**Driverless floor scrubber for hire**

**Who and why**
- A rental firm hires cleaning robots to hospitals, shops and offices, by the week.
- Each robot wets, scrubs and dries hard floors by itself among people. Hirers handle it roughly, and its covers get knocked.

**Volume and cost**
- 1,500 a year.
- Works cost at most 6,000 dollars, with tooling spread over five years.

**Cleaning**
- Scrubbed path at least 350 mm; no wet trail in turns.
- At least 15 litres of clean water a fill; frame rated for 20 kg of water.
- 3 hours of scrubbing on a charge.
- Travels at 1 m/s or more.

**Size and mass**
- At most 650 mm wide, 900 long and 1,000 high over everything, for lifts and doors.
- At most 100 kg dry, for van ramps.

**Where it works**
- Wet floors, mild alkaline cleaner, 5 to 40 °C.
- Ramps up to 8 degrees; sills up to 20 mm between rooms.
- With a full tank on a wet floor, it stops before a stair edge.
- It slows for people, stops on contact, and has a stop button within easy reach.

**Must fit**
- The firm's 25.6 V docks: two contacts 42 mm apart, 335 mm above the floor, and a 25 mm waste-water plug.
- Stocked panel switches for 22 mm holes (IEC 60947-5-1).

**Upkeep**
- Hirers change scrubbing and drying wear parts without tools, in five minutes.
- One person can push a dead robot away.

**Maker**
- A builder of cleaning machines with sheet-metal, welding, machining and paint shops, and regional suppliers of castings, forgings, pressings, plastics of all usual kinds, composites, rubber, extrusions and electronics.

## Design

**1. What the limits mean in newtons**

I size for 100 kg dry plus 20 kg of water, or 1,177 N.
- An 8 degree ramp with 2% rolling drag needs 1,177 x (0.139 + 0.02) = 187 N.
- A jammed brush deck can meet the wheels' full peak push.
- Full suction loads the dirty-water tank inward.

**2. Stack the heavy things within 900 mm**

The battery lies low across the frame, with both tanks above it. Ahead of the tanks, its 172 mm would push electronics and cameras forward, and stretch the 742 mm robot to 914.

Three hours at an estimated 410 W is 1,230 Wh. Lead-acid cells used to half their depth would weigh about 70 kg (2,460 Wh at 35 Wh/kg), which breaks the mass limit. A 25.6 V, 60 Ah lithium iron phosphate pack weighs 13.5 kg.

**3. Hub motors, because the squeegee needs the axle line**

The squeegee should swing about a point near the robot's turning centre. Its pivot therefore hangs 8 mm ahead of the wheel axis, between the rails. Inboard gearmotors would want the same place.

- Need: 187 N x 0.08 m / 2 = 7.5 Nm a wheel. Each motor gives 8 Nm, 15 at peak.
- Speed: 145 rpm on 160 mm wheels is 1.2 m/s. The wheel drive caps it at 120 rpm, or 1.0 m/s, for the stair stop.
- Brakes: the ramp asks 13 Nm of the pair; they hold 40. Hand levers release them.
- Structure: each 16 mm axle is clamped over 29 mm in a milled block; the tyre's middle is 27 mm beyond it.

One caster carries the nose. Two rollers, 85 mm behind the axle and 22 mm above the floor, catch a backward tip.

**4. No post in front of the lidar**

The lidar looks through an open slot between the fascia and the front shell. A post from caster to frame would blind part of its view. Instead, two steel keels run back under its view, through the nose's upright, and up to the pan.

**5. Two rollers and a tray**

Twin discs also scrub, but leave loose dirt for the squeegee to choke on. Two 70 mm rollers, turning against each other, throw it over the rear one into a tray. The deck fits between the caster's sweep and the tyres; the tray's guide passes 4.5 mm ahead of the tyres when raised, and about 2 when the deck sinks 10 mm on worn brushes.

- Brush torque: about 11 kg of deck on two brushes, with friction 0.4, asks 54 N x 0.4 x 0.035 m = 0.76 Nm. Each geared motor gives 1.3 Nm at 750 rpm.
- Belt pull: 1.3 Nm / 15.9 mm = 82 N, on sealed 6900 bearings.
- Lift: 108 N of deck against a 400 N self-locking actuator. A slotted lug lets the lowered deck rise 25 mm and sink 10.
- Jam: 375 N of wheel push at the deck's feet, 128 mm below the upper pins, puts 375 x 128 / 30 = 1,600 N on the lower link pair. Each link has 36 mm² beside its eye: 22 MPa.

The two ends of the deck are the same set of pieces, turned half round, which saves tooling.

**6. Dry floors in turns**

A fixed squeegee would swing off the wet path. This one swings 30 degrees each way, and its 584 mm front blade overlaps the 410 mm brushes on both sides. Two level arms carry it, and springs add about 30 N.

A rigid lifting rod would fight the swing, so a Bowden wire lifts it over a rounded bell. Before friction, that takes about 90 N on average: 5 kg plus the springs' 30 N, times 35 mm of lift over 32 of wire. The actuator gives 400 N. Open notches let a snagged squeegee slip off.

**7. Tanks under suction**

At 15 kPa, the recovery tank's 322 x 366 mm front wall takes 1.8 kN. Five moulded-in ribs stiffen its 5 mm wall; its buckling and creep at 40 °C have to be worked out. Rotational moulding suits large hollow tanks at this volume; blow moulds would cost more to tool.

**8. Stop and power circuits**

The stop button acts on a safety relay, which drops a contactor and the wheel torque. Bumper switches and drop sensors stop the wheels through it too. Computer and logic stay on.

Motors, actuators, pump, fan, sensors and drives are bought. Their leads gather on an upright tray ahead of the tanks. Deck and lid leads have slack loops, and the ribbed suction hose stretches with the squeegee.

**9. Making it at 1,500 a year**

- **Covers:** injection-moulded PC-ABS, mostly 3 mm. Thermoforming has cheaper tools, but gives no bosses or screw wells. Leaning walls provide draft; slanting sensor holes are drilled afterwards, which saves slides.
- **Frame:** 2 and 3 mm S355 and 6 mm S235 rails, laser cut, bent and screwed. The cost aim decides this: no press dies or welding jigs, and a bent piece can be replaced. Thin sheets take clinch nuts.
- **Wet linkage:** stainless 304 sheet and turned 303.
- **Axle blocks, deck cheeks, bearing caps, yoke:** milled 6061.
- **Deck hood:** sawn 6063 extrusion, since its section is constant.
- **Squeegee body:** gravity die-cast A356. Its solid tips need a riser each, sawn off before milling.
- **Small pieces:** moulded PP caps and debris tray, machined acetal guides, die-cut rubber blades.

**10. Assembly**

1. Rails, axle blocks and links under the pan.
2. Brush deck, built on the bench, onto its links.
3. Wheels, deck actuator, nose with caster and bumper, then squeegee suspension.
4. Pump, lidar, cameras, side frames, fan shelf and electronics tray.
5. Tanks, top plate, battery.
6. Handle, visor, top deck, lid.
7. Flanks, front shell, fascia, rear cover, debris tray, skirts.
8. Squeegee on two hand knobs, then its hose.

For service, a skirt pulls off with its ball studs. Two thumb screws free each brush, and ten thumb nuts free the blades.

**11. Check against the brief**

- **Path 350 mm:** met; both brushes cover 402.
- **No wet trail:** to be tested; missed in turns on the spot, where the front brush wets 327 mm out and the blades reach 322. The steering must bar these.
- **Clean water 15 litres:** met, about 17. The recovery tank takes about 15, so it may fill first. At the pump's full 0.5 l/min a fill lasts 34 minutes.
- **20 kg of water:** 196 N over six shelf screws; shelf sag to be tested.
- **3 hours:** 1,536 Wh x 0.9 / 410 W = 3.4 hours; to be tested. That allows the brushes 115 W, but 2 x 0.76 Nm at 750 rpm is 119 before losses. Three hours leave them 166, so their drives must reach 72% efficiency.
- **1 m/s:** not shown, with next to nothing to spare; the motors reach 1.2, but the cap of 120 rpm, or 2 turns a second, leaves 2 x 3.142 x 0.16 m = 1.005, which 0.5 mm of tyre wear undoes. The cap must rise, and the stair stop be recalculated.
- **Size:** met; 584 wide, or about 640 over the squeegee's swing to both sides; about 780 long with it fully swung; 900 high.
- **100 kg dry:** estimated at 75 to 83; to be weighed.
- **Rough handling, knocks:** not shown; covers to be knock-tested, and the acrylic visor to become polycarbonate if it cracks.
- **Wet floors, cleaner, 5 to 40 °C:** to be tested, above all the cleaner on aluminium, which has no anodising in the model yet.
- **8 degree ramp:** torque met with deck and squeegee raised, though 7.5 of 8 Nm is a thin margin; wet grip, and scrubbing uphill, to be tested. At 120 kg, the blades' 79 N x 0.4 lifts the latter to 8.8 Nm, so it needs hub motors of a higher rating.
- **20 mm sills:** missed for square edges. With deck and squeegee raised, the underside clears them, but the caster climbs only a bevelled 20, or about 13 square. A square 20 needs a caster of about 90 x 20 / 13 = 138 mm, which lifts the nose and the lidar's slot, and lengthens the nose too: it sweeps 24 mm wider, where brush deck and bumper leave 12 at most. It also needs larger hub wheels, since from a standstill their 80 mm radius asks a grip of √(80² - 60²) / 60 = 0.88 at the sill's edge, more than wet rubber gives. Would the buyer accept bevelled strips instead?
- **Stair edge:** to be tested. The sensors see 580 mm ahead of the caster. From the motors' full 1.2 m/s the estimated stop would take 560, a thin margin, so the wheel drive is capped at 1.0 m/s. That shortens the stop to at most 560 x 1.0 / 1.2 = 467, which leaves 113.
- **People:** missed; slowing and contact are also to be tested. The bumper has 5 mm of travel, for contact at about 0.2 m/s. Stopping 120 kg in the 3.5 left after its switches trip takes 690 N, beyond the brakes' 500, so it needs more travel; sides and tail need contact switches. From full speed, lidar and cameras must slow the robot first. A person they miss would be struck at up to 1 m/s, so a safety-rated scanner must replace the lidar and stop the wheels through the safety relay; its fit and price have to be worked out. The stop button is at 900 mm.
- **Dock and panel switches:** sizes met. The contacts lie about 115 mm ahead of the squeegee's rear end, so the dock's reach over it is to be tested.
- **Wear parts:** no tools needed; five minutes to be tested.
- **Dead robot:** about 24 N on the level, brakes released, with deck and squeegee raised. If it dies scrubbing, their 108 + 79 N at friction 0.4 add 75, which makes 99; to be tested.
- **1,500 a year:** the processes suit it.
- **6,000 dollars:** not costed; suppliers' quotes are needed before release. Die-free sheet metal, rotomoulded tanks and the repeated deck ends serve it.

Two more points stay open: the recovery tank has no relief valve, and needs one unless its walls prove to bear 15 kPa; and the flanks' screws lie under the white covers, so a battery change is slow.

The model that follows doesn't have the safety scanner, the longer bumper travel or the contact switches on sides and tail yet, and must not be released without them. Nor may it be released on its present caster and hub wheels, unless the buyer accepts bevelled strips.

design.py (build123d, millimetres) builds the pieces and their assembly, and ends with product, the parts list, where each made piece names the folder of its shop programs. Its other words: bodies: what moves as one, the first standing still; joins: how the copies of a body hold; joints: a tree, each at 0 in the pose drawn; stops: copies that meet at the end of a range; loops: pins that close a linkage; couples: gears, screws, belts and cables; rolls: how it runs on the floor; springs: their two ends; cables: drawn only; order: each copy with the way it comes from, and how far; show: about six seconds of the product at work; along: threaded on before the wire is fixed; carries: the load of its use; yearly: how many are made in a year; spec: the ratings, loads, sizes and flows of such a product; drives: what moves each axis; tools: tool points with their payload. Part 1 of 5:

FILE: design.py
"""Autonomous floor scrubber. The nose points to -y; the robot's left is +x. Deck and squeegee are drawn raised."""

import functools
import math

from build123d import *


X, Y, Z = Vector(1, 0, 0), Vector(0, 1, 0), Vector(0, 0, 1)
ADD, CUT, KEEP = Mode.ADD, Mode.SUBTRACT, Mode.INTERSECT
SIDES = (1, -1)
FAR = 1000
CLEAR = {3: 3.4, 4: 4.5, 5: 5.5, 6: 6.6, 8: 9}  # ISO 273 clearance holes
PILOT, BOSS_D = 3.4, 7.8  # for 4.2 thread-forming screws


def both(*points):
    """Each point, and its mirror image on the robot's right."""
    return [(side * x, *rest) for x, *rest in points for side in SIDES]


def about(size, middle=0):
    return middle - size / 2, middle + size / 2


def tan(degrees):
    return math.tan(math.radians(degrees))


def half_turn(y):
    """Carries a piece from the left side to the right, about an upright axis at y."""
    return Pos(0, y, 0) * Rot(0, 0, 180) * Pos(0, -y, 0)


def mirrored(plane):
    """The same seat on the robot's right."""
    return Plane(*(Vector(-v.X, v.Y, v.Z) for v in (plane.origin, plane.x_dir, plane.z_dir)))


def on(plane, *point):
    return plane.from_local_coords(Vector(*point))


# ---- Sizes: skin
WALL, SHELL_WALL, SEAM = 3, 3.7, 0.6
HEM_Z, WAIST_Z, CROWN_Z = 30, 158, 870
HALF_WIDTH, NOSE_Y, BOW, CORNER_R = 250, -339, 17, 138  # the nose bows through BOW degrees to each side
TAIL_Y, TAIL_R, TAIL_HEM_Z, TAIL_TOP, TAIL_RISE = 268, 205, 128, 766, 14
RING_Y, RING_R = 415, 215
SIDE_LEAN, NOSE_LEAN, SKIRT_LEAN, SPLAY = 4.2, 4.6, 2, 0.7
RIM_Y, RIM_Z, RIM_SLOPE, RIM_WIDTH, RIM_R = -295, 718, 11.4, 15, 4.5
RIM = Plane(Pos(0, RIM_Y, RIM_Z) * Rot(RIM_SLOPE, 0, 0))
SLOT_Y, SLOT_FLOOR, SLOT_TOP, FASCIA_Z = -170, 152, 187, 66
FLANK_Y, FLANK_Z, FLANK_R, FLANK_SUNK, SEAM_Y = 108, 156, 60, 4, 130
FLANK_OUTLINE = [(SLOT_Y, 149), (142, 149), (142, 728), (-82, 621), (-150, 202), (SLOT_Y, 202)]  # y, z
SHELL_EDGE, SHELL_EDGE_R = [(-114, SLOT_TOP), (-46, 628), (SEAM_Y, 716)], (60, 90)  # y, z
HANDLE_EDGE = [(SEAM_Y + SEAM, 716), (250, 786, 150), (420, 826)]  # y, z
GRIP_Y, GRIP_SIZE = 280, (200, 84)
PANEL_Z, PANEL_HALF, PANEL_R, PANEL_DEPTH, PANEL_EDGE_R = (243, 638), (192, 168), 42, 3.5, 3
VENT_AT, VENT_SIZE = (24.5, 244.5), (17, 2.5)  # x, z
TAIL_SEAM_ZS, TAIL_SEAM, ENGRAVING = (294, 447, 590), 1.2, 0.5
WINDOW_SIZE, PANE, EYE_D, EYE_XS, SCOOP_R = (72, 27), 1.5, 13, (-16, 0, 16), 700
WINDOWS = [Plane((0, -306, 396), X, -Y), Plane((0, -306, 358), X, (0, -1, -0.7))]
SONAR_D = 19
SONAR = Plane(Pos(97, -331.8, 107) * Rot(0, 0, 11.4) * Rot(90 - SKIRT_LEAN, 0, 0))
LIGHT_LENGTH, LIGHT_HEIGHT, LIGHT_BAR, LIGHT_FLANGE, LIGHT_ANGLE = 126, 21, 6, 1.5, 45
LIGHT = Plane(Pos(222, -269, 119) * Rot(0, 0, LIGHT_ANGLE) * Rot(90, 0, 0))
GUIDE_OUTLINE = [(-71, 460), (-45.2, 627.3, 89), (60, 680), (60, 666), (-32, 620, 76), (-56, 460)]  # y, z
GUIDE_LAMP, SIDE_SONAR = (-61, 474), (-15, 172)  # y, z
LAMP_D = 8
TAIL_LAMPS = both((222, 160, 160))
POD_AT, POD_ANGLE, POD_LENGTH, POD_WIDTH, POD_HEIGHT, POD_WALL = (47, 733), 46, 106, 46, 27, 2.5
POD_LENS, LENS_D = Plane((13, -11, 13.5), X, (0, -27, 24)), 8
LID_Y, LID_Z, LID_SLOPE = -268, 813, 7
LID = Plane(Pos(0, LID_Y, LID_Z) * Rot(LID_SLOPE, 0, 0))
DECK_TOP, VISOR_TOP, VISOR_WALL = -1, -1 - WALL, 4  # from the lid's underside
SPRUE_Y, SPRUE_HOLE = -251, 8  # where the visor's sprue is drilled away
LID_HALF, LID_LENGTH, LID_HEIGHT, LID_EDGE_R, LID_CROWN_R = 189, 440, 30, 14, 5000
LID_CORNER_R, LID_TAIL_R, LIP_WIDTH = 130, 68, 94
CONTROL_Y, KNOB_X, BUTTON_X, KNOB_SEAT, BUTTON_SEAT = 350, 59, 130, 27.2, 26
TICK_R, TICK_SIZE, TICK_PITCH = 37, (6, 1.2), 45
RIB_PITCH = 54
BUMPER_Z, BUMPER_END, BUMPER_PROUD, BUMPER_WALL = 39, -180, 10, 5

# ---- Sizes: chassis and frame
THICK, THIN, RAIL = 3, 2, 6
CLINCH = {4: (5.4, 7.9, 2), 5: (6.4, 8.7, 2), 6: (8.7, 11, 4)}  # hole, body and height of a clinch nut
PAN_Z, SHELF_Z, TOP_Z, NOSE_Z = 195, 383, 770, 118  # undersides
PAN_TOP, TANK_Z, TOP_FACE = PAN_Z + THICK, SHELF_Z + THIN, TOP_Z + THIN
PAN_TAIL, TOP_TAIL, NOSE_HALF = 232, 214, 235
RAIL_X, RAIL_Y, RAIL_SCREW_YS = 112, (42, 168), (56, 104, 152)  # inner face; ends of its flange
FRAME_X, FRAME_Y = 176, (-190, 130)  # inner face
TRAY_Y, TRAY_Z = -172, (290, 745)  # front face
KEEL_X, KEEL_TOP, KEEL_FOOT, KEEL_HEAD = 54, 147.5, (-293, -219), (-89, -56)  # outer face; y of its two flanges
HANDLE_WELL, HANDLE_BOSS, HANDLE_RIB = (150, 144), (166, 260, 801), 24
BRACKET_WIDTH, BRACKET_LEG, BRACKET_FOOT = 40, 80, 17  # to the holes
BRACKETS = [Plane(at, X, Z) for at in both((116, -295, PAN_Z - THICK))]
CATCH_HOLE, CATCH_GAP = 10, 3.5
SKIRT_LEGS, SKIRT_BRACKET_WIDTH, SKIRT_STOP = (55, 140), 22, (NOSE_HALF + 0.3, SLOT_Y + 4.5, 135)
CATCHES = [  # each bracket, its seat, and the distances to its grommets
    *((f"Catch bracket-{n}", Plane(at, -X, -Z), [BRACKET_LEG]) for n, at in enumerate(both((70, -257, TOP_Z)), 1)),
    *((f"{name}-{n}", Plane((side * 234, y, PAN_Z), Y * -side, -Z), legs) for n, side in enumerate(SIDES, 1)
      for name, y, legs in (("Skirt bracket", -42, SKIRT_LEGS[:1]), ("Skirt post", 90, SKIRT_LEGS))),
]
BASIN, BASIN_Z, LEDGE_Z, DAM_Y, DAM_HEIGHT = (280, 394, -35), TOP_FACE + WALL, 865, -143, 30
HINGE_X, HINGE_AT, LEAF_ROWS = 62, (LID_LENGTH + 6, 4), (-28, -44)
SCREEN_Y, SCREEN_SIZE = -186, (150, 76)

# ---- Sizes: running gear
AXLE_Y, WHEEL_D, WHEEL_WIDTH, TRACK, AXLE_D, AXLE_FLAT = 120, 160, 46, 350, 16, 6
LEVER_LENGTH, LEVER_RISE, LEVER_THROW = 115, 14, 14  # of the brakes' hand release
AXLE_BLOCK, AXLE_CAP = (30, 60, 36), 6
AXLES = [turn * Pos(RAIL_X + RAIL, AXLE_Y, WHEEL_D / 2) for turn in (Location(), half_turn(AXLE_Y))]
CASTER_Y, CASTER_D, CASTER_TRAIL, CASTER_HOLES = -256, 90, 25, 52
IDLER_D, IDLER_WIDTH, IDLER_BORE, IDLER_CHAMFER, SLEEVE_LENGTH = 50, 16, 10.2, 2, 19
ANTI_TIP = (RAIL_X + RAIL, AXLE_Y + 85, IDLER_D / 2 + 22)  # clear of a 20 sill, and of the floor at the foot of an 8 degree ramp

# ---- Sizes: brush deck
LIFT, LINK, LINK_PITCH = 35, 100, 30
DECK_Y, BRUSH_D, BRUSH_LENGTH, BRUSH_PITCH, BRUSH_HEX = -92, 70, 410, 80, 12  # brushes and tray draw out behind the fascia's seam
DECK_Z = BRUSH_D / 2 + LIFT
DECK = Pos(0, DECK_Y, DECK_Z)
DECK_ENDS = [DECK, DECK * Rot(0, 0, 180)]
HOOD_HALF, HOOD_WIDTH, HOOD_TOP, HOOD_BROW, HOOD_WALL, HOOD_PORT, HOOD_ROW = 202, 164, 49, 43, 3, (76, 37), 66
CHEEK, MOTOR_SIZE, MOTOR_HOLES, MOTOR_LENGTH = 8, 57, 47.14, 135  # NEMA 23 face
BEARING, SEAT_D, HOUSING_D = (10, 22, 6), 10.01, 21.98  # 6900, on an m5 seat and in an N7 bore
BEARING_LIP, COUNTERBORE, MOTOR_SLOT, TAKE_UP = 19, (8, 3), 5, 1  # the motor shifts by TAKE_UP each way to tension its belt
CAP_SCREWS = [(y, 41) for y in about(46, BRUSH_PITCH / 2)]  # y, z
SHAFT_ENDS, SHAFT_FLAT, FLAT_LENGTH, END_FLOAT = (7, 28), 4, 10, 1.5
PULLEY_TEETH, BELT_PITCH, BELT_WIDTH, BELT_LENGTH = 20, 5, 9, 280  # 5GT
PULLEY_X, PULLEY_R = HOOD_HALF + CHEEK + 2, PULLEY_TEETH * BELT_PITCH / (2 * math.pi) - 0.57
MOTOR_Z = math.sqrt(((BELT_LENGTH - PULLEY_TEETH * BELT_PITCH) / 2) ** 2 - (BRUSH_PITCH / 2) ** 2)
GUARD_EARS, GUARD_DEPTH, GUARD_R = [(-11, -4), (28, MOTOR_Z)], 25, 21.5
SPRAY_Z, SPRAY_D, SPRAY_WALL, SPRAY_HALF, SPRAY_SEAT = 38, 14, 4.5, HOOD_HALF + 4.4, (14.2, 5)
SPRAY_FEED_X, FEED_HOLE, JET_D, JET_XS, PLUG_THREAD = -36, 10, 1.2, range(-168, 169, 48), 8
DEBRIS, DEBRIS_SILL, DEBRIS_WALL, DEBRIS_GRIP = (420, 42, 66), 34, 2.5, 28
CHANNEL, CHANNEL_PLAY, DETENT_X, DETENT_D, DETENT_HEIGHT = 1.5, 3, -185, 10, 2  # the tray rises into its play to clear its detent
DEBRIS_PLACE = DECK * Pos(0, (HOOD_WIDTH + DEBRIS[1]) / 2 + 1.5, HOOD_TOP - CHANNEL_PLAY)
LINK_SWING = math.degrees(math.asin(LIFT / 2 / LINK))
DECK_PINS = [(DECK_Y + HOOD_ROW, 146 + k * LINK_PITCH) for k in (0, 1)]  # y, z
RAIL_PINS = [(y + LINK * math.cos(math.radians(LINK_SWING)), z - LIFT / 2) for y, z in DECK_PINS]
SHAFT_D, JOURNAL_D, JOURNAL, BUSH_D = 14, 10, 4.4, 12
LINK_X = RAIL_X - 1.2  # outer face
LIFT_Y, ROD_PIN_Z, ACTUATOR_LENGTH, PIN_D, DECK_FLOAT = -115, 170, 150, 6, 35
LUG_SCREWS, ANCHOR_SCREWS = (16, 14), (16, 40)  # from the web, and apart

# ---- Sizes: squeegee
BLADE_SPAN, REAR_SPAN, BODY_SPAN, BLADE_HEIGHT, BLADE, STRAP = 584, 576, 546, 56, 3, 1.5
SQUEEGEE_Z, BLADE_Z = (60, 96), (LIFT, LIFT + BLADE_HEIGHT)
NOTCH, NOTCH_ANGLES = (6, 7), range(-21, 22, 6)
SPIGOT_Z, SPIGOT_BORE, SPIGOT_HOLE = (-7, 28), 25, 29
FRONT_ARC = (299, 640)  # y at the middle, radius
STRAP_SPRING = 15  # degrees
REAR_ARC = (FRONT_ARC[0] + 42, 465)
SPIGOT_Y, CUFF_D = (FRONT_ARC[0] + REAR_ARC[0]) / 2, 32
KNOB_AT, KNOB_COLLAR, CARRIER_TAIL, HITCH_Z = (58, SPIGOT_Y - 3), (8, THICK + 0.7), 58, SQUEEGEE_Z[1] + THICK
PIVOT_Y, PIVOT_D, PIVOT_BUSH_D, SWING = 112, 16, 18, 30
ARM_RISE, ARM_PITCH = math.degrees(math.asin(LIFT / LINK)), 35  # the arms lie level when the blades are down, so that drag lifts nothing
ARM_PINS = [(PIVOT_Y + 40, 82 + k * ARM_PITCH) for k in (0, 1)]
ARM_TIPS = [(y + LINK * math.cos(math.radians(ARM_RISE)), z + LIFT) for y, z in ARM_PINS]
YOKE_WIDTH, YOKE_Z, ARM_WIDTH, CARRIER_WIDTH, HINGE_PIN_D, ARM_BUSH_D = 60, (73, 126), 65, 74, 8, 10
SWING_PIN, SWING_PIN_R, SWING_PIN_BORE, SWING_PIN_PROUD = (8, 30), 26, 7.97, 5
BRACE_TOP, BRACE_WIDTH = YOKE_Z[0] - 1.2, 34
SPRING_POSTS = [Vector(YOKE_WIDTH / 2, *ARM_PINS[0]) - (0, 16, 1), Vector(CARRIER_WIDTH / 2, *ARM_TIPS[1]) - (0, 14, -2)]
POST_REACH, POST_NECK, DOWN_SPRING_D, DOWN_SPRING_WIRE, DOWN_SPRING_FREE = 14, 4, 11, 1.6, 81  # the pair adds 30 N on the blades
WIRE_Y, WIRE_STROKE, ANCHOR_HEIGHT, CLIP_AT = 200, 32, 31, 55
WIRE_D, WIRE_BEND, WIRE_BORE, SHEATH_SOCKET = 2, 20, 2.6, (5.2, 8)
BELL_ANGLE, BELL_KNEE, BELL_Z, BELL_NECK, BELL_HOLE, BELL_EARS = 50, 0.7, (-5, 20), 9, 20, 34  # from the top of the pan
BELL = Plane((0, WIRE_Y, PAN_TOP), Y, Z)
BLADE_LAY = 3  # by which the blades fold before the guide wheels bear
GUIDE_WHEEL = (125, SPIGOT_Y + 44, IDLER_D / 2 + LIFT + BLADE_LAY)
ACTUATORS = [Pos(0, LIFT_Y, ROD_PIN_Z), Plane((-35, 163, PAN_TOP + ANCHOR_HEIGHT), Y, X).location]
ANCHORS = [Pos(ACTUATORS[1].position + X * x) * Rot(0, 0, turn) for x, turn in ((ACTUATOR_LENGTH, 90), (-75, 0))]

# ---- Sizes: bumper mounts
BUMP, CARRIER, BUMPER_LIP = 5, 4, 18  # the switches trip after 1.5; the rest and the rubber stop the robot from the 0.2 m/s at which it nears obstacles
CARRIER_Z = FASCIA_Z - 1 - BUMPER_WALL - CARRIER
GUIDE_X, GUIDE_Y, GUIDE_Z, GUIDE_BLOCK, SWITCH_RISE, SWITCH_ENDS = 150, -268, 70, (40, 66, 58), 22, (0.5, 70.5)
GUIDE_BORE, GUIDE_PLAY, POCKET_D, SPRING_POCKET, SPRING_D, SPRING_WIRE, SPRING_FREE = 8, 0.4, 13, 10, 11.5, 0.9, 24

# ---- Sizes: water and air
TANK_HALF, TANK_WALL, TANK_R, TANK_PAD = 166, 5, 10, (30, 60, 12)
TANK_TOP = TOP_Z - 8.5  # foam pads take up the moulding's scatter
CLEAN_Y, RECOVERY_Y = (-164, 6), (12, 205)
CLEAN_PLAN = [*both((TANK_HALF, CLEAN_Y[0], 26)), (-TANK_HALF, CLEAN_Y[1], 26), (104, CLEAN_Y[1], 26), (TANK_HALF, -58, 26)]  # cut away for the spill hose
RECOVERY_PLAN = [*both((TANK_HALF, RECOVERY_Y[0], 12)), *both((-TANK_HALF, RECOVERY_Y[1], 115))]
FLUTE_ZS, FLUTE_WIDTH, FLUTE_DEPTH, FLUTE_DRAFT = range(448, 697, 62), 34, 18, 10  # ribs, for the blower's full 15 kPa
CLEAN_FLUTES = [(Plane((x, y, z), X, way), length) for x, y, way, length in ((0, CLEAN_Y[0], Y, 260), (-24, CLEAN_Y[1], -Y, 210)) for z in FLUTE_ZS[1::2]]
RECOVERY_FLUTES = [(Plane((0, RECOVERY_Y[0], z), X, Y), 292) for z in FLUTE_ZS]
FOOT_X, FOOT_D, FOOT_DEPTH = 125, 30, 8
NECK_Y, NECK_D, NECK_HOLE, NECK_TOP, MOUTH_D = (-70, 89), 130, 136, 804, 102
MOUTH_NOTCH, NOTCH_X, CAP_TURN = (32, 12), 49, 25  # a bayonet
CAP_WALL, CAP_GRIP, CAP_LUG, CAP_ROOF, VENT_Y, VENT_D = 2.5, (88, 22, 22), 26, 2.8, 30, 2
CAP_GASKET, CAP_SEAT_D, CAP_SEAT_Z = (122, 4), 109, 1.2
FAN_AT, RISER_AT, OUTLET_AT, DRAIN_AT = (-62, 150), (24, 160), (100, -125), (85, 160)
STANDPIPE, RISER = (Plane((*at, TANK_Z), z_dir=Vector(x, NECK_Y[1], NECK_TOP) - (*at, TANK_Z)) for at, x in ((FAN_AT, -27), (RISER_AT, 24)))  # both lean toward the mouth
PIPE_Z, RISER_Z, PIPE_WALL, PIPE_SOCKET_R = (-3.5, 338), (-30, 358), 2, CUFF_D / 2 - 0.1  # from the tank's floor
FAN_Z, FAN_D, FAN_EAR_R, HORN = 378, 120, 70, Vector(-28, 72, -38)
SPILL_AT, SPILL_D, SPILL_OUT = (126, 0), 18, (219, 54)
DRAIN_Z, DRAIN_D, FLOAT_D, STEM_D = 352, 32, 16, 12
FLOATS = [Plane((-100, -125, TANK_Z), X, -Z), Plane((80, 108, TANK_Z), X, -Z)]
CLEAN_PORTS = [(FLOAT_D, (*OUTLET_AT, TANK_Z), Z), (FLOAT_D, FLOATS[0].origin, Z)]  # diameter, place, way in
RECOVERY_PORTS = [*((CUFF_D, seat.origin, seat.z_dir) for seat in (STANDPIPE, RISER)), (FLOAT_D, FLOATS[1].origin, Z), (DRAIN_D, (*DRAIN_AT, TANK_Z), Z)]
HOSE_AT, HOSE_PORT = (16, 262), 66  # x and z on the tail
STRAINER_AT, STRAINER_EARS = (218, 10, PAN_TOP), 42
PUMP_AT, VALVE_AT = (115, -222, PAN_TOP), (-110, -222, PAN_TOP)

# ---- Sizes: electrics
VOLTS = 25.6
BATTERY, BATTERY_Y, BATTERY_PAD = (326, 172, 165), -2, 10
BATTERY_Z, MAT, MAT_PITCH = PAN_TOP + THIN + BATTERY_PAD, (270, 30, 8), 76
BAR_Z, BAR_SCREWS = BATTERY_Z + BATTERY[2] - 15, 232
DIODE_AT, DIODE = (52, 208, PAN_TOP), (40, 22, 14)
LIDAR_Y, CAMERA, CAMERA_SETBACK, MAST_Y = -277, (80, 20, 22), 4.5, -240
GROMMET_D, PAN_PORTS, HEAD_PORT = 24, [*both((75, -121), (80, AXLE_Y)), (SPRAY_FEED_X, -107), SPILL_OUT], (-108, -188)
DROP_AT, DROP_TILT = (156, -278, PAN_Z), 20  # they see the floor further ahead of the caster than the full robot needs to stop on a wet floor
NOSE_PORT_D = 16
NOSE_PORTS = [*(Plane(at) for at in both((112, -204, NOSE_Z))), *(Plane(at, X, Y) for at in both((75, SLOT_Y, 138)))]
SPEAKER_AT, SPEAKER = (-72, -281, PAN_TOP), (40, 40, 20)
TRAY = Plane((0, TRAY_Y, 0), X, -Y)
UNITS = {  # x and z on the tray; width, height and depth
    "Main fuse": ((-115, 325), (60, 28, 26)),
    "Contactor": ((-35, 325), (44, 44, 46)),
    "Precharge": ((-15, 378), (24, 24, 12)),
    "Wheel drive": ((85, 470), (130, 90, 32)),
    "Brush drive": ((85, 580), (130, 70, 30)),
    "Computer": ((-85, 600), (130, 110, 50)),
    "Safety relay": ((55, 690), (70, 24, 60)),
    "Converter": ((-85, 385), (70, 40, 26)),
    "Radio": ((-105, 705), (70, 44, 22)),
}
BOARDS = {"Power board": ((85, 350), (150, 90)), "Controller board": ((-85, 470), (140, 90))}
BOARD, STANDOFF, BOARD_MARGIN, SOCKET_ROW = 1.6, 8, 5, 37
TERMINALS = {"battery plus": -50, "battery minus": -34, "contactor in": -16, "contactor out": 0}  # x on the power board
SOCKETS = {  # on the controller
    "DECK": (62, -9), "SQUEEGEE": (62, 7), "PUMP": (-22, SOCKET_ROW), "VALVE": (-8, SOCKET_ROW), "LIGHTS": (6, SOCKET_ROW),
    "DROP1": (-63, 6), "DROP2": (-63, -8), "BUMP1": (-56, -SOCKET_ROW), "BUMP2": (-44, -SOCKET_ROW),
    "LEVEL1": (-32, -SOCKET_ROW), "LEVEL2": (-22.5, -SOCKET_ROW), **{f"SONAR{n}": (14 * n - 27, -SOCKET_ROW) for n in (1, 2, 3, 4)},
}
DOCK_Z, DOCK_SIZE, CONTACT_X, CONTACT_SIZE, CONTACT = 335, (88, 50, 14), 21, (26, 36), 6
KEY_Z, KEY_HOLE, REAR_CAMERA_Z, CHARGER_Z, REAR_SONAR_AT = 540, 22.5, 480, 420, (150, 245, 320)


# ---- Features
def block(xs, ys, zs, mode=ADD, r=0, along=Axis.Z):
    """A box between two x, two y and two z, with its edges along one axis rounded."""
    spans = [sorted(span) for span in (xs, ys, zs)]
    box = Solid.make_box(*(b - a for a, b in spans), Plane(tuple(a for a, _ in spans)))
    add(box.fillet(r, box.edges().filter_by(along)) if r else box, mode=mode)


def rods(d, starts, way, length, mode=ADD, draft=0):
    """A cylinder from each start; with draft it widens along its way."""
    planes = [Plane(Vector(start), z_dir=way) for start in starts]
    if draft:
        add([Solid.make_cone(d / 2, d / 2 + length * tan(draft), length, plane) for plane in planes], mode=mode)
    else:
        add([Solid.make_cylinder(d / 2, length, plane) for plane in planes], mode=mode)


def holes(d, starts, way, depth, draft=0):
    rods(d, starts, way, depth, CUT, draft)


def lead_in(d, mouths, way):
    holes(d + 1, mouths, way, 0.5, draft=-45)


def disc(d, z0, z1, mode=ADD):
    rods(d, [(0, 0, z0)], Z, z1 - z0, mode)


def outline(plane, corners):
    """A polygon on a plane; a third number rounds that corner."""
    with BuildSketch() as sketch:
        with BuildLine():
            Polyline([corner[:2] for corner in corners], close=True)
        make_face()
        for u, v, *radius in corners:
            if radius:
                fillet(sketch.vertices().sort_by_distance((u, v, 0))[0], radius[0])
    face = sketch.face()
    return plane * (face if face.normal_at().Z > 0 else -face)


def pad(plane, width, height, r, at=(0, 0)):
    """A rounded rectangle on a plane; a slot if r is half its height."""
    with BuildSketch() as sketch:
        with Locations(at):
            SlotOverall(width, height) if 2 * r >= height else RectangleRounded(width, height, r)
    return plane * sketch.face()


def across(corners, mode=KEEP):
    """Trims a piece to a side view, given as (y, z) corners."""
    extrude(outline(Plane.YZ.offset(-FAR / 2), corners), FAR, mode=mode)


def turned(profile, mode=ADD):
    """Revolves (radius, z) corners about z."""
    revolve(outline(Plane.XZ, profile), Axis.Z, mode=mode)


def flange(start, end, out, up, t, height):
    """A square bend of inside radius t and its leg. Start and end lie on the sharp outside corner; the sheet ends 2 t before it."""
    start, end = Vector(start), Vector(end)
    with BuildSketch() as section:
        with Locations((-2 * t, 2 * t)):
            Circle(2 * t)
            Circle(t, mode=CUT)
        Rectangle(2 * t, 2 * t, align=(Align.MAX, Align.MIN), mode=KEEP)
        if height > 2 * t:
            with Locations((0, 2 * t)):
                Rectangle(t, height - 2 * t, align=(Align.MAX, Align.MIN))
    extrude(Plane(start, out, out.cross(up)) * section.face(), (end - start).length, dir=(end - start).normalized())


def screw_holes(groups, size, at, past):
    for kind, heads in (SCREWS[group] for group in groups):
        d, length = SCREW_SIZES[kind][:2]
        for head in heads:
            seat = Plane(at.inverse() * head)
            holes(size(d), [on(seat, 0, 0, 0.5)], -seat.z_dir, 0.5 + length + past)


def drilled(*groups, at=Location()):
    """Clearance holes for these screws, in a piece that stands at a place."""
    screw_holes(groups, lambda d: CLEAR[round(d)], at, 0)


def tapped(*groups, at=Location(), past=4):
    screw_holes(groups, lambda d: d, at, past)


def clinch_holes(sheet, t):
    for holder, d, seat in NUTS:
        if holder == sheet:
            holes(CLINCH[d][0], [seat.origin], -seat.z_dir, t)


def bosses(places, grip, inside, length=40, at=Location()):
    """Hollow bosses for thread-forming screws, from the face that they clamp to a cover's wall."""
    with BuildPart() as posts:
        for seat in (Plane(at.inverse() * head).offset(-grip) for head in places):
            rods(BOSS_D, [seat.origin], -seat.z_dir, length, draft=0.55)
            holes(PILOT, [seat.origin], -seat.z_dir, length, draft=-0.55)
        add(inside, mode=KEEP)
    add(posts.part)


def ribs(runs, inside, height=30):
    """Drafted ribs, each rising from the line between two points to a cover's wall."""
    with BuildPart() as webs:
        for start, end in ((Vector(start), Vector(end)) for start, end in runs):
            side = Z.cross(end - start).normalized()
            section = outline(Plane(start, side, side.cross(Z)), [(-0.9, 0), (0.9, 0), (1.2, height), (-1.2, height)])
            add(Solid.extrude(section, end - start))
        add(inside, mode=KEEP)
    add(webs.part)


def wells(group, outside, length=110):
    """Sunk wells from the frame to a cover's face, each with a screw in its floor."""
    seats = [Plane(head) for head in SCREWS[group][1]]
    with BuildPart() as cups:
        for seat in seats:
            rods(15, [on(seat, 0, 0, -WALL)], seat.z_dir, length, draft=1)
        add(outside, mode=KEEP)
    add(cups.part)
    for seat in seats:
        holes(10, [seat.origin], seat.z_dir, length, draft=1)
    drilled(group)


def right_hand(left, plane=Plane.YZ):
    with BuildPart() as piece:
        add(left.mirror(plane))
    return piece.part


# ---- Skin
def plan(plane, inset, half, nose, corner_r, tail, tail_r):
    """A level section: bowed nose, round corners, sides that splay toward a flat tail."""
    nose_r = corner_r + (half - corner_r) / math.sin(math.radians(BOW))
    bow = Vector(0, nose + nose_r)
    corner = bow - Y.rotate(Axis.Z, BOW) * (nose_r - corner_r)
    side = -Y.rotate(Axis.Z, 90 - SPLAY)
    level = corner + side * (corner_r - tail_r)
    rear = Vector(level.X + (tail - tail_r - level.Y) * tan(SPLAY), tail - tail_r)

    def arc(centre, r, first, last):
        return [centre - Y.rotate(Axis.Z, angle) * (r - inset) for angle in (first, (first + last) / 2, last)]

    left = [arc(corner, corner_r, BOW, 90 - SPLAY), arc(rear, tail_r, 90 - SPLAY, 180)]
    right = [[Vector(-p.X, p.Y) for p in points[::-1]] for points in left[::-1]]
    arcs, edges = [arc(bow, nose_r, -BOW, BOW), *left, *right], []
    for points, following in zip(arcs, arcs[1:] + arcs[:1]):
        edges.append(Edge.make_three_point_arc(*points))
        if (points[2] - following[0]).length > 0.01:
            edges.append(Edge.make_line(points[2], following[0]))
    return plane * Face(Wire(edges))


def body_plan(z, inset, tail=TAIL_Y, tail_r=TAIL_R):
    side, nose = ((z - WAIST_Z) * tan(lean if z > WAIST_Z else SKIRT_LEAN) for lean in (SIDE_LEAN, NOSE_LEAN))
    return plan(Plane.XY.offset(z), inset, HALF_WIDTH - side, NOSE_Y + nose, CORNER_R, tail - side, tail_r - side)


def lofted(*sections):
    return Solid.make_loft([section.outer_wire() for section in sections], ruled=True)


def side_seat(y, z, inset=0):
    """A seat on the flat of the left side: x runs rearward, z outward."""
    waist, crown = (body_plan(level, inset).edges().filter_by(GeomType.LINE).sort_by(Axis.X)[-1].center() for level in (WAIST_Z, CROWN_Z))
    along = Vector(tan(SPLAY), 1, 0)
    normal = along.cross(crown - waist)
    return Plane(((waist - Vector(0, y, z)).dot(normal) / normal.X, y, z), along, normal)


def tail_seat(x, z):
    """A seat on the flat of the tail."""
    return Plane((x, TAIL_Y - (z - WAIST_Z) * tan(SIDE_LEAN), z), -X, (0, 1, tan(SIDE_LEAN)))


def skin_seat(near):
    """The seat on the body's skin that lies nearest to a point."""
    face = min(skin(0).faces(), key=lambda face: face.distance_to(near))
    point = face.closest_points(near)[0]
    return Plane(point, z_dir=face.normal_at(point))


@functools.cache
def skin(inset):
    """The body from floor to crown."""
    return lofted(*(body_plan(z, inset) for z in (0, WAIST_Z, CROWN_Z)))


@functools.cache
def ring_wall(inset):
    """The body above the waist, drawn out to the end of the handle; its sides are true planes."""
    wall = lofted(*(body_plan(z, inset, RING_Y, RING_R) for z in (WAIST_Z, CROWN_Z)))
    return Solid(Shell([Face(face.outer_wire()) if face.is_planar else face for face in wall.faces()]))


@functools.cache
def ring_skin(inset):
    """The front shell and the handle ring that continues it, up to their round rim."""
    with BuildPart() as body:
        add(ring_wall(inset))
        split(bisect_by=RIM.offset(-inset), keep=Keep.BOTTOM)
        fillet(body.faces().sort_by(Axis.Z)[-1].edges(), RIM_R - inset)
    return body.part


@functools.cache
def fascia_skin(inset):
    with BuildPart() as body:
        add(lofted(body_plan(0, inset), body_plan(SLOT_FLOOR - inset, inset)))
        fillet(body.faces().sort_by(Axis.Z)[-1].edges(), 8 - inset)
    return body.part


@functools.cache
def head_skin(inset):
    """The visor and the wall behind it, from below the rim to above the lid's seat."""
    foot = plan(RIM.offset(-5), inset, 200, 4, CORNER_R, 522, 100)
    top = plan(LID.offset(5), inset, LID_HALF - 2, 2, LID_CORNER_R, LID_LENGTH + 38, 100)
    return lofted(foot, top)


@functools.cache
def lid_skin(inset):
    """A low crowned pillow with a round edge."""
    sections = [plan(Plane.XY.offset(z), inset + z / 10, LID_HALF, 0, LID_CORNER_R, LID_LENGTH, LID_TAIL_R) for z in (-10, 40)]
    with BuildPart() as body:
        add(lofted(*sections))
        with Locations((0, LID_LENGTH / 2, LID_HEIGHT - LID_CROWN_R)):
            Sphere(LID_CROWN_R - inset, rotation=(0, 90, 0), mode=KEEP)
        fillet(body.faces().filter_by(GeomType.SPHERE).edges(), LID_EDGE_R - inset)
    return body.part


def shell_side():
    """Side view of the front shell."""
    (y0, z0), (y1, z1), (y2, z2) = SHELL_EDGE
    low, high = SHELL_EDGE_R
    return [(-450, z0 + 7), (y0, z0, low), (y1, z1, high), (y2, z2), (y2, 900), (-450, 900)]


def recesses(grow):
    """The pocket of the upper window, and the scoop that clears the lower one's view."""
    upper, lower = WINDOWS
    pocket = lofted(pad(upper.offset(-grow), 80 + 1.4 * grow, 31 + 1.4 * grow, 12), pad(upper.offset(24), 122 + 2.7 * grow, 54 + 2.3 * grow, 16, (0, 3)))
    ramp = Plane((0, -297, 346), X, (0, -1, 0.39))
    sections = [outline(ramp.offset(rise), [(-half, 30), (-half - 52, -120), (half + 52, -120), (half, 30)])
                for rise, half in ((-12, 27 + 1.2 * grow), (40, 60 + 1.2 * grow))]
    with BuildPart() as scoop:
        add(lofted(*sections))
        add(Solid.make_cylinder(SCOOP_R - grow, 200, Plane(on(ramp, 0, -150, -SCOOP_R), X, ramp.y_dir)), mode=CUT)
        split(bisect_by=lower.offset(-grow), keep=Keep.TOP)
        split(bisect_by=Plane((0, -314, 370 + grow), X, (0, 0.1, 1)), keep=Keep.BOTTOM)
    return [pocket, scoop.part]


@functools.cache
def shell_skin(inset):
    """The front shell as a solid, with its sunk panel and recesses."""
    (low, high), (wide, narrow) = PANEL_Z, PANEL_HALF

    def border(y, grow):
        left = [(wide + grow, low - grow, PANEL_R + grow), (narrow + grow, high + grow, PANEL_R - 10 + grow)]
        return outline(Plane.XZ.offset(-y), left + [(-x, z, r) for x, z, r in left[::-1]])

    with BuildPart() as panel:
        add(lofted(border(-200, inset - 2), border(-400, inset + 2)))
        add(ring_wall(inset + PANEL_DEPTH), mode=CUT)
    with BuildPart() as body:
        add(ring_skin(inset))
        add(panel.part, mode=CUT)
        if not inset:
            wall = ring_wall(0).shell()
            fillet([edge for edge in body.edges(Select.LAST) if wall.distance_to(edge @ 0.5) < 0.01
                    and all(low - 10 < end.Z < high + 10 for end in edge.vertices())], PANEL_EDGE_R)
        add(recesses(inset), mode=CUT)
    return body.part


def light_hook(grow):
    """The corner light's face: a long upper arm, a round inner end and a shorter lower arm."""
    with BuildSketch() as hook:
        with Locations((20, 0)):
            SlotOverall(LIGHT_LENGTH + 40 + 2 * grow, LIGHT_HEIGHT + 2 * grow)
        with Locations((20, -1)):
            SlotOverall(LIGHT_LENGTH + 40 - 2 * LIGHT_BAR - 2 * grow, LIGHT_HEIGHT + 2 - 2 * LIGHT_BAR - 2 * grow, mode=CUT)
        with Locations((LIGHT_LENGTH / 2 + grow, 10), (LIGHT_LENGTH / 2 - 22 + grow, -10)):
            Rectangle(100, 20, align=(Align.MIN, Align.CENTER), mode=CUT)
    return hook.face()


def light_bar(inner, outer):
    """The hook drawn through the fascia's wall, with draft."""
    return lofted(LIGHT.offset(-36) * light_hook(inner), LIGHT.offset(6) * light_hook(outer))


def light_slot():
    return light_bar(0.3, 0.8)


def pod_skin(inset):
    """A wedge whose long slope looks outward, forward and down."""
    foot = pad(Plane.XY, POD_LENGTH - 2.8 * inset, POD_WIDTH - 2.4 * inset, 8 - inset, (0.4 * inset, 0.15 * inset))
    ridge = pad(Plane.XY.offset(POD_HEIGHT - inset), 62 - 1.2 * inset, 12 - 1.2 * inset, 4 - inset, (20 - 0.3 * inset, 7))
    return lofted(foot, ridge)


def bumper_skin(inset):
    with BuildPart() as body:
        add(lofted(body_plan(0, inset - BUMPER_PROUD), body_plan(FASCIA_Z - 1 - inset, inset - BUMPER_PROUD)))
        fillet(body.faces().sort_by(Axis.Z)[-1].edges(), 11 - inset)
    return body.part


def grip_opening(grow, low):
    """The hand opening of the handle, from a depth under the rim to above it."""
    width, length = GRIP_SIZE
    middle = (GRIP_Y - RIM_Y) / math.cos(math.radians(RIM_SLOPE))
    return lofted(*(pad(Plane(Pos(0, 0, z) * RIM.location), width + 2 * more, length + 2 * more, 38 + more, (0, middle))
                    for z, more in ((low, grow + low / 20), (10, grow + 0.5))))


def basin(grow):
    """The well under the lid, which holds the tank caps and the screen."""
    width, length, middle = BASIN
    return lofted(*(pad(Plane.XY.offset(z), width + 2 * more, length + 2 * more, 60 + more, (0, middle))
                    for z, more in ((BASIN_Z - grow, grow), (CROWN_Z + 10, grow + 4))))


# ---- Screws: where each head bears
def heads(points, way, place=Location()):
    return [place * Plane(Vector(point), z_dir=-way).location for point in points]


def heads_of(group):
    return SCREWS[group][1]


def far_sides(places, grip):
    """The seats of the nuts for these screws."""
    return [Plane(on(seat, 0, 0, -grip), z_dir=-seat.z_dir) for seat in map(Plane, places)]


def inward(*points):
    """Screws on both sides that point toward the middle."""
    return [head for side in SIDES for head in heads([(side * x, y, z) for x, y, z in points], X * -side)]


def round_arc(arc, grow, angles, way):
    y, r = arc
    rays = [Y.rotate(Axis.Z, side * angle) for angle in angles for side in SIDES]
    return [head for ray in rays for head in heads([Vector(0, y - r, 75) + ray * (r + grow)], ray * way)]


def board_holes(name):
    width, height = BOARDS[name][1]
    return both(*((width / 2 - BOARD_MARGIN, side * (height / 2 - BOARD_MARGIN), 0) for side in SIDES))


POD = Plane(side_seat(*POD_AT).location * Rot(0, 0, POD_ANGLE - 90))
SIDE_LIGHT, FLANK_SONAR = side_seat(*GUIDE_LAMP, FLANK_SUNK), side_seat(*SIDE_SONAR, FLANK_SUNK)
DOCK, HOSE_SEAT, REAR_SONAR = tail_seat(0, DOCK_Z), tail_seat(*HOSE_AT), skin_seat(REAR_SONAR_AT)
HINGE_AXIS = on(LID, 0, *HINGE_AT)
FAN_EARS = [Vector(*FAN_AT) + Y.rotate(Axis.Z, 120 * k) * FAN_EAR_R for k in range(3)]
STANDOFFS = [TRAY.location * Pos(*BOARDS[name][0]) * Pos(hole) for name in BOARDS for hole in board_holes(name)]
STUDS = [head for _, seat, legs in CATCHES for head in heads([(0, -CATCH_GAP, leg) for leg in legs], -Y, seat.location)]
STUD_BRACKETS = [name for name, _, legs in CATCHES for _ in legs]
THUMB_SCREWS = [head for end in DECK_ENDS for head in heads([(HOOD_HALF + 2 * CHEEK, y, z) for y, z in CAP_SCREWS], -X, end)]
FRONT_NUTS, REAR_NUTS = round_arc(FRONT_ARC, -BLADE - STRAP, (5.8, 17.4), 1), round_arc(REAR_ARC, BLADE + STRAP, (6.5, 19.5, 32.5), -1)
LIP_LINE = body_plan(FASCIA_Z, 11).outer_wire()
SCREW_SIZES = {  # thread, length, head diameter, head height; all machine screws and set screws are A2-70 with a locking patch
    "ISO7380 M3x6": (3, 6, 5.7, 1.65),
    "ISO7380 M4x6": (4, 6, 7.6, 2.2),
    "ISO7380 M4x8": (4, 8, 7.6, 2.2),
    "ISO7380 M4x10": (4, 10, 7.6, 2.2),
    "ISO7380 M5x8": (5, 8, 9.5, 2.75),
    "ISO7380 M5x10": (5, 10, 9.5, 2.75),
    "ISO7380 M5x16": (5, 16, 9.5, 2.75),
    "ISO7380 M6x10": (6, 10, 10.5, 3.3),
    "ISO4762 M6x16": (6, 16, 10, 6),
    "ISO7380 M6x25": (6, 25, 10.5, 3.3),
    "ISO7380 M6x30": (6, 30, 10.5, 3.3),
    "TAPPING 4.2x13": (4.2, 13, 8, 3.5),
}
M3, M4_SHORT, M4, M4_LONG, M5, M5_MID, M5_LONG, M6, M6_CAP, M6_LONG, M6_AXLE, FORMING = SCREW_SIZES
OUTER_RAIL, OUTER_DECK, OUTER_FRAME, OUTER_CHEEK, HOOD_Z = RAIL_X + RAIL, RAIL_X + THICK, FRAME_X + THIN, HOOD_HALF + CHEEK, DECK_Z + HOOD_TOP
FLANK_WELLS = inward(*((OUTER_FRAME + WALL, y, z) for y, z in ((-124, 250), (-72, 585), (120, 250), (120, 585))))
BAR_HEADS = inward(*((OUTER_FRAME + THICK, y, BAR_Z) for y in about(BAR_SCREWS, BATTERY_Y)))
KEEL_HEADS = heads([(side * (KEEL_X - 16), y, PAN_TOP + THIN) for side in SIDES for y in (-80, -65)], -Z)
SCREWS = {
    "rail": (M6, heads(both(*((RAIL_X + 25, y, PAN_TOP) for y in RAIL_SCREW_YS)), -Z)),
    "nose": (M6, heads(both((70, -146, PAN_TOP), (218, -146, PAN_TOP)), -Z)),
    "caster": (M6_CAP, heads(both(*((CASTER_HOLES / 2, y, NOSE_Z - 3) for y in about(CASTER_HOLES, CASTER_Y))), Z)),
    "left keel": (M5_MID, KEEL_HEADS[:2]),
    "right keel": (M5_MID, KEEL_HEADS[2:]),
    "axle block": (M6_CAP, [head for axle in AXLES for head in heads([(-RAIL, y, 15) for y in about(22)], X, axle)]),
    "axle cap": (M6_CAP, [head for axle in AXLES for head in heads([(16, y, -AXLE_FLAT - AXLE_CAP) for y in about(42)], Z, axle)]),
    "anti-tip": (M6_LONG, inward(Vector(ANTI_TIP) + X * SLEEVE_LENGTH)),
    "rail shaft": (M6_CAP, inward(*((OUTER_RAIL, y, z) for y, z in RAIL_PINS))),
    "deck shaft": (M6_CAP, inward(*((OUTER_DECK, y, z) for y, z in DECK_PINS))),
    "deck bracket": (M5_MID, heads(both(*((x, HOOD_ROW, HOOD_TOP + THICK) for x in (30, 90))), -Z, DECK)),
    "tray guide": (M5, heads(both(*((x, HOOD_ROW, HOOD_TOP + CHANNEL) for x in (135, 185))), -Z, DECK)),
    "lift lug": (M5_MID, heads([(LUG_SCREWS[0], y, HOOD_Z + THICK) for y in about(LUG_SCREWS[1], LIFT_Y)], -Z)),
    "hood": (M5_LONG, [head for end in DECK_ENDS for head in heads([(OUTER_CHEEK, side * HOOD_PORT[0], HOOD_PORT[1]) for side in SIDES], -X, end)]),
    "motor": (M4_LONG, [head for end in DECK_ENDS for y in about(MOTOR_HOLES) for head in heads([(OUTER_CHEEK - COUNTERBORE[1], y, z) for z in about(MOTOR_HOLES, MOTOR_Z)], -X, end)]),
    "guard": (M4_LONG, [head for end in DECK_ENDS for head in heads([(OUTER_CHEEK + 2.5, y, z) for y, z in GUARD_EARS], -X, end)]),
    "tower": (M5, heads([(-16, LIFT_Y + y, PAN_TOP + THICK) for y in (-77, -63)], -Z)),
    "anchor": (M5, [head for place in ANCHORS for head in heads([(ANCHOR_SCREWS[0], y, THICK - ANCHOR_HEIGHT) for y in about(ANCHOR_SCREWS[1])], -Z, place)]),
    "tube clip": (M5, heads([(x, 3 - ANCHOR_HEIGHT, CLIP_AT) for x in about(42)], -Y, ACTUATORS[1])),
    "wire guide": (M4, heads([(x, 0, THIN) for x in about(BELL_EARS)], -Z, BELL.location)),
    "pivot": (M6_CAP, heads([(0, PIVOT_Y, PAN_TOP)], -Z) + heads([(0, PIVOT_Y, BRACE_TOP - THICK)], Z)),
    "brace": (M6, [head for side in SIDES for head in heads([(side * (RAIL_X - THICK), y, BRACE_TOP - 17) for y in about(16, PIVOT_Y)], X * side)]),
    "guide bracket": (M4_LONG, heads(both((104, SPIGOT_Y - 10, HITCH_Z), (90, SPIGOT_Y - 7, HITCH_Z)), -Z)),
    "guide wheel": (M6_AXLE, inward(Vector(GUIDE_WHEEL) + X * SLEEVE_LENGTH)),
    "guide block": (M5_LONG, heads(both(*((x, GUIDE_Y + y, NOSE_Z + THICK) for x in about(26, GUIDE_X) for y in (10, 56))), -Z)),
    "bumper": (M4_LONG, heads(both(*(LIP_LINE.closest_points((x, y, FASCIA_Z))[0] for x, y in ((60, -330), (150, -310), (215, -265), (240, -200)))), -Z)),
    "guide pin": (M4_LONG, heads(both((GUIDE_X, GUIDE_Y - BUMP - CARRIER, GUIDE_Z)), Y)),
    "drop sensor": (M4_LONG, heads(both(*(Vector(DROP_AT) + (x, 0, THICK) for x in about(18))), -Z)),
    "lidar": (M4, heads(both((37, LIDAR_Y, PAN_TOP + 3)), -Z)),
    "mast": (M5, heads(both((28, MAST_Y + 14, PAN_TOP + THIN)), -Z)),
    "camera": (M3, inward(*(on(window, CAMERA[0] / 2 + THIN, 0, -CAMERA_SETBACK - 14) for window in WINDOWS))),
    "pump": (M4, heads([(x, 0, 3) for x in about(112)], -Z, Pos(PUMP_AT))),
    "valve": (M4, heads([(x, -20, 3) for x in about(24)], -Z, Pos(VALVE_AT))),
    "strainer": (M4, heads([(0, y, 3) for y in about(STRAINER_EARS)], -Z, Pos(STRAINER_AT))),
    "speaker": (M4, heads([(0, y, 2) for y in about(SPEAKER[0] + 10)], -Z, Pos(SPEAKER_AT))),
    "diode": (M4, heads([(x, 0, 2) for x in about(DIODE[0] + 10)], -Z, Pos(DIODE_AT))),
    "battery tray": (M5, heads(both((90, 66, PAN_TOP + THIN)), -Z)),
    "left bar": (M5, BAR_HEADS[:2]),
    "right bar": (M5, BAR_HEADS[2:]),
    "frame foot": (M5, heads(both(*((FRAME_X + 16, y, PAN_TOP + THIN) for y in (-180, -120, 10, 115))), -Z)),
    "shelf": (M5, inward(*((OUTER_FRAME, y, SHELF_Z + 16) for y in (-120, -10, 100)))),
    "tray": (M5, inward(*((OUTER_FRAME, TRAY_Y + 15, z) for z in (310, 520, 725)))),
    "top plate": (M5, inward((OUTER_FRAME, -120, TOP_FACE - 16))),
    "handle arm": (M5_MID, inward(*((OUTER_FRAME + THICK, y, TOP_FACE - 16) for y in (-10, 100)))),

    "fan mount": (M4_SHORT, heads([ear + Z * (FAN_Z - 12) for ear in FAN_EARS], Z)),
    "unit": (M4_SHORT, [head for at, size in UNITS.values() for head in heads(both((size[0] / 2 + 5, 0, 2)), -Z, TRAY.location * Pos(*at))]),
    "board": (M3, [place * Pos(0, 0, STANDOFF + BOARD) for place in STANDOFFS]),
    "shell boss": (FORMING, [head for seat in BRACKETS for head in heads([(0, THICK, BRACKET_LEG)], -Y, seat.location)]),
    "shell foot": (M5, [head for seat in BRACKETS for head in heads([(0, BRACKET_FOOT, 0)], Z, seat.location)]),
    "shell catch": (M5, [head for _, seat, _ in CATCHES[:2] for head in heads([(0, BRACKET_FOOT, THICK)], -Z, seat.location)]),
    "skirt catch": (M5, [head for _, seat, _ in CATCHES[2:] for head in heads([(0, BRACKET_FOOT, THICK)], -Z, seat.location)]),
    "left flank": (M4, FLANK_WELLS[:4]),
    "right flank": (M4, FLANK_WELLS[4:]),
    "fascia": (FORMING, heads(both((80, -282, NOSE_Z), (214, -192, NOSE_Z)), Z)),
    "left pod": (FORMING, heads([(x, 7, -SHELL_WALL) for x in (-12, 38)], Z, POD.location)),
    "right pod": (FORMING, heads([(x, -7, -SHELL_WALL) for x in (-12, 38)], Z, mirrored(POD).location)),
    "tail foot": (M4, heads(both((75, PAN_TAIL + WALL, PAN_Z + 20)), -Y)),
    "tail head": (M4, heads(both((40, TOP_TAIL + WALL, TOP_FACE - 16)), -Y)),
    "dock": (FORMING, heads([(0, y, -WALL) for y in about(28)], Z, DOCK.location)),
    "contact": (M4, heads(both(*((CONTACT_X, y, DOCK_SIZE[2] - WALL) for y in about(22))), Z, DOCK.location)),
    "terminal": (M4_SHORT, heads(both((CONTACT_X, 0, DOCK_SIZE[2] - 1)), Z, DOCK.location)),
    "handle": (M4, heads(both((*HANDLE_WELL, TOP_FACE + WALL)), -Z)),
    "handle boss": (FORMING, heads(both(Vector(HANDLE_BOSS) - Z * THICK), Z)),
    "visor": (M4, heads(both((160, -160, TOP_FACE + WALL), (163, 90, TOP_FACE + WALL)), -Z)),
    "top deck": (M4_LONG, heads(both(*((x, sum(NECK_Y) / 2, BASIN_Z + 0.8) for x in (40, 100))), -Z)),
    "screen": (M4_LONG, heads(both((SCREEN_SIZE[0] / 2 + 6, SCREEN_Y, BASIN_Z + 3)), -Z)),
    "hinge foot": (FORMING, heads(both(*((x, HINGE_AXIS.Y + 15, LEDGE_Z + 3) for x in about(24, HINGE_X))), -Z)),
    "hinge leaf": (FORMING, heads(both(*((x, HINGE_AT[0] + y, HINGE_AT[1]) for x in about(24, HINGE_X) for y in LEAF_ROWS)), Z, LID.location)),
}
CLINCHED = {  # each sheet that holds clinch nuts: their screws, and the grip from the head to the nut
    "Base pan": {"tower": 6, "anchor": 6, "tube clip": 6, "lidar": 6, "pump": 6, "valve": 6, "strainer": 6, "shell foot": 6, "skirt catch": 6,
                 "tail foot": 6, "mast": 5, "speaker": 5, "diode": 5, "wire guide": 5, "battery tray": 5, "frame foot": 5},
    "Nose": {"nose": 6},
    "Left keel": {"left keel": 8},
    "Right keel": {"right keel": 8},
    "Left frame": {"left flank": 5, "left bar": 5},
    "Right frame": {"right flank": 5, "right bar": 5},
    "Tank shelf": {"shelf": 4},
    "Electronics tray": {"tray": 4, "unit": 4},
    "Top plate": {"top plate": 4, "handle arm": 7, "shell catch": 5, "tail head": 5, "handle": 5, "visor": 5, "top deck": 5.8, "screen": 8},
}
NUTS = [  # sheet, thread, seat
    (sheet, SCREW_SIZES[SCREWS[group][0]][0], seat) for sheet, grips in CLINCHED.items() for group, grip in grips.items() for seat in far_sides(heads_of(group), grip)
]


# ---- Covers
def lower_port():
    """The opening behind the lower pane, drawn straight along y."""
    (width, height), window = WINDOW_SIZE, WINDOWS[1]
    return lofted(*(pad(Plane(window.origin + Y * y, X, -Y), width - 9 - y / 15, (height - 9) * -window.z_dir.Y - y / 15, 6) for y in (-12, 12)))


def pod_ports():
    """Two screw holes and a cable hole under each pod: diameter, and seat on the shell's inside."""
    cables = [(12, Plane(on(seat, 6, 0, -SHELL_WALL), z_dir=seat.z_dir)) for seat in (POD, mirrored(POD))]
    return cables + [(CLEAR[4], Plane(head)) for group in ("left pod", "right pod") for head in SCREWS[group][1]]


def shell_moulding():
    with BuildPart() as shell:
        add(shell_skin(0))
        across(shell_side())
        add(shell_skin(SHELL_WALL), mode=CUT)
        add(ring_wall(RIM_WIDTH).split(RIM.offset(-10)), mode=CUT)
        add(lower_port(), mode=CUT)
        holes(EYE_D, [on(WINDOWS[0], x, 0, 0) for x in EYE_XS], Y, SHELL_WALL)
        extrude([pad(Plane.XZ.offset(-NOSE_Y), *VENT_SIZE, FAR, at) for at in both(VENT_AT)], -30, mode=CUT)
        bosses(heads_of("shell boss"), THICK, shell_skin(WALL / 2))
        bosses(STUDS[:2], 0, shell_skin(WALL / 2))
    return shell.part


def make_front_shell():
    with BuildPart() as shell:
        add(shell_moulding())
        for d, seat in pod_ports():
            holes(d, [on(seat, 0, 0, -1)], seat.z_dir, SHELL_WALL + 2)
    return shell.part


def fascia_moulding():
    with BuildPart() as fascia:
        add(fascia_skin(0))
        add(fascia_skin(WALL), mode=CUT)
        block(about(FAR), (-FAR, SLOT_Y - SEAM), (FASCIA_Z, FAR), KEEP)
        bosses(heads_of("fascia"), THICK, fascia_skin(WALL / 2))
        add([light_slot(), light_slot().mirror(Plane.YZ)], mode=CUT)
    return fascia.part


def make_fascia():
    with BuildPart() as fascia:
        add(fascia_moulding())
        for seat in (SONAR, mirrored(SONAR)):
            holes(SONAR_D, [on(seat, 0, 0, 2)], -seat.z_dir, WALL + 4)
    return fascia.part


def make_left_skirt():
    top = FLANK_Z + FLANK_R + 4
    with BuildPart() as skirt:
        add(skin(0))
        add(skin(WALL), mode=CUT)
        split(bisect_by=Plane.YZ)
        across([(SLOT_Y, HEM_Z), (SEAM_Y, HEM_Z, 40), (SEAM_Y, top), (FLANK_Y, top), (FLANK_Y, FLANK_Z, FLANK_R), (SLOT_Y, FLANK_Z)])
        bosses([*STUDS[2:5], *heads([SKIRT_STOP], X)], 0, skin(WALL / 2))  # three studs, and a stop on the nose's edge
    return skirt.part


def make_right_skirt():
    return right_hand(make_left_skirt())


def make_left_flank():
    """The dark side panel. Its screws lie under the laps of the white covers."""
    with BuildPart() as flank:
        add(skin(FLANK_SUNK))
        add(skin(FLANK_SUNK + WALL), mode=CUT)
        split(bisect_by=Plane.YZ)
        across(FLANK_OUTLINE)
        wells("left flank", skin(FLANK_SUNK + WALL / 2))
        for d, seat in ((SONAR_D, side_seat(*SIDE_SONAR)), (LAMP_D, side_seat(*GUIDE_LAMP))):
            holes(d, [seat.origin], -X, 10)
    return flank.part


def make_right_flank():
    return right_hand(make_left_flank())


def rear_side():
    """Side view of the rear cover, which is cut away for the squeegee's swing and draws out under the handle."""
    step = FLANK_Z + FLANK_R + 4 + SEAM
    top = [(y, TAIL_TOP + (y - FLANK_Y) * tan(TAIL_RISE)) for y in (400, FLANK_Y)]
    return [(SEAM_Y + SEAM, TAIL_HEM_Z + 3), (400, TAIL_HEM_Z - 3), *top, (FLANK_Y, step + 0.5), (SEAM_Y + SEAM, step)]


def rear_moulding():
    with BuildPart() as seams:
        for z in TAIL_SEAM_ZS:
            block(about(FAR), (0, 200), about(TAIL_SEAM, z))
        add(skin(ENGRAVING), mode=CUT)
    with BuildPart() as cover:
        add(skin(0))
        add(skin(WALL), mode=CUT)
        across(rear_side())
        add(seams.part, mode=CUT)
        for group in ("tail foot", "tail head"):
            wells(group, skin(WALL / 2))
        for k in range(-5, 2):  # the fan motor's cooling air, and its exhaust
            extrude(pad(Plane.XZ.offset(-FAR / 5), 56, 6, 3, (FAN_AT[0] + HORN.X, FAN_Z + HORN.Z + 14 * k)), -100, mode=CUT)
        # Suction hose, drain, key switch, camera, charger inlet, dock contacts and lamps
        holes(HOSE_PORT, [HOSE_SEAT.origin - Y * 10], Y, 20)
        holes(DRAIN_D + 16, [(DRAIN_AT[0], 200, DRAIN_Z)], Y, 100)
        holes(KEY_HOLE, [(0, 200, z) for z in (KEY_Z, REAR_CAMERA_Z, CHARGER_Z)], Y, 100)
        holes(12, [on(DOCK, x, 0, 0) + Y for x in about(2 * CONTACT_X)], -Y, 6)
        holes(5, [head.position - Y for head in SCREWS["dock"][1]], Y, 6)
        holes(14.2, [Vector(at) - Y * 15 for at in TAIL_LAMPS], Y, 45)
    return cover.part


def make_rear_cover():
    with BuildPart() as cover:
        add(rear_moulding())
        for seat in (REAR_SONAR, mirrored(REAR_SONAR)):
            holes(SONAR_D, [on(seat, 0, 0, 2)], -seat.z_dir, WALL + 4)
    return cover.part
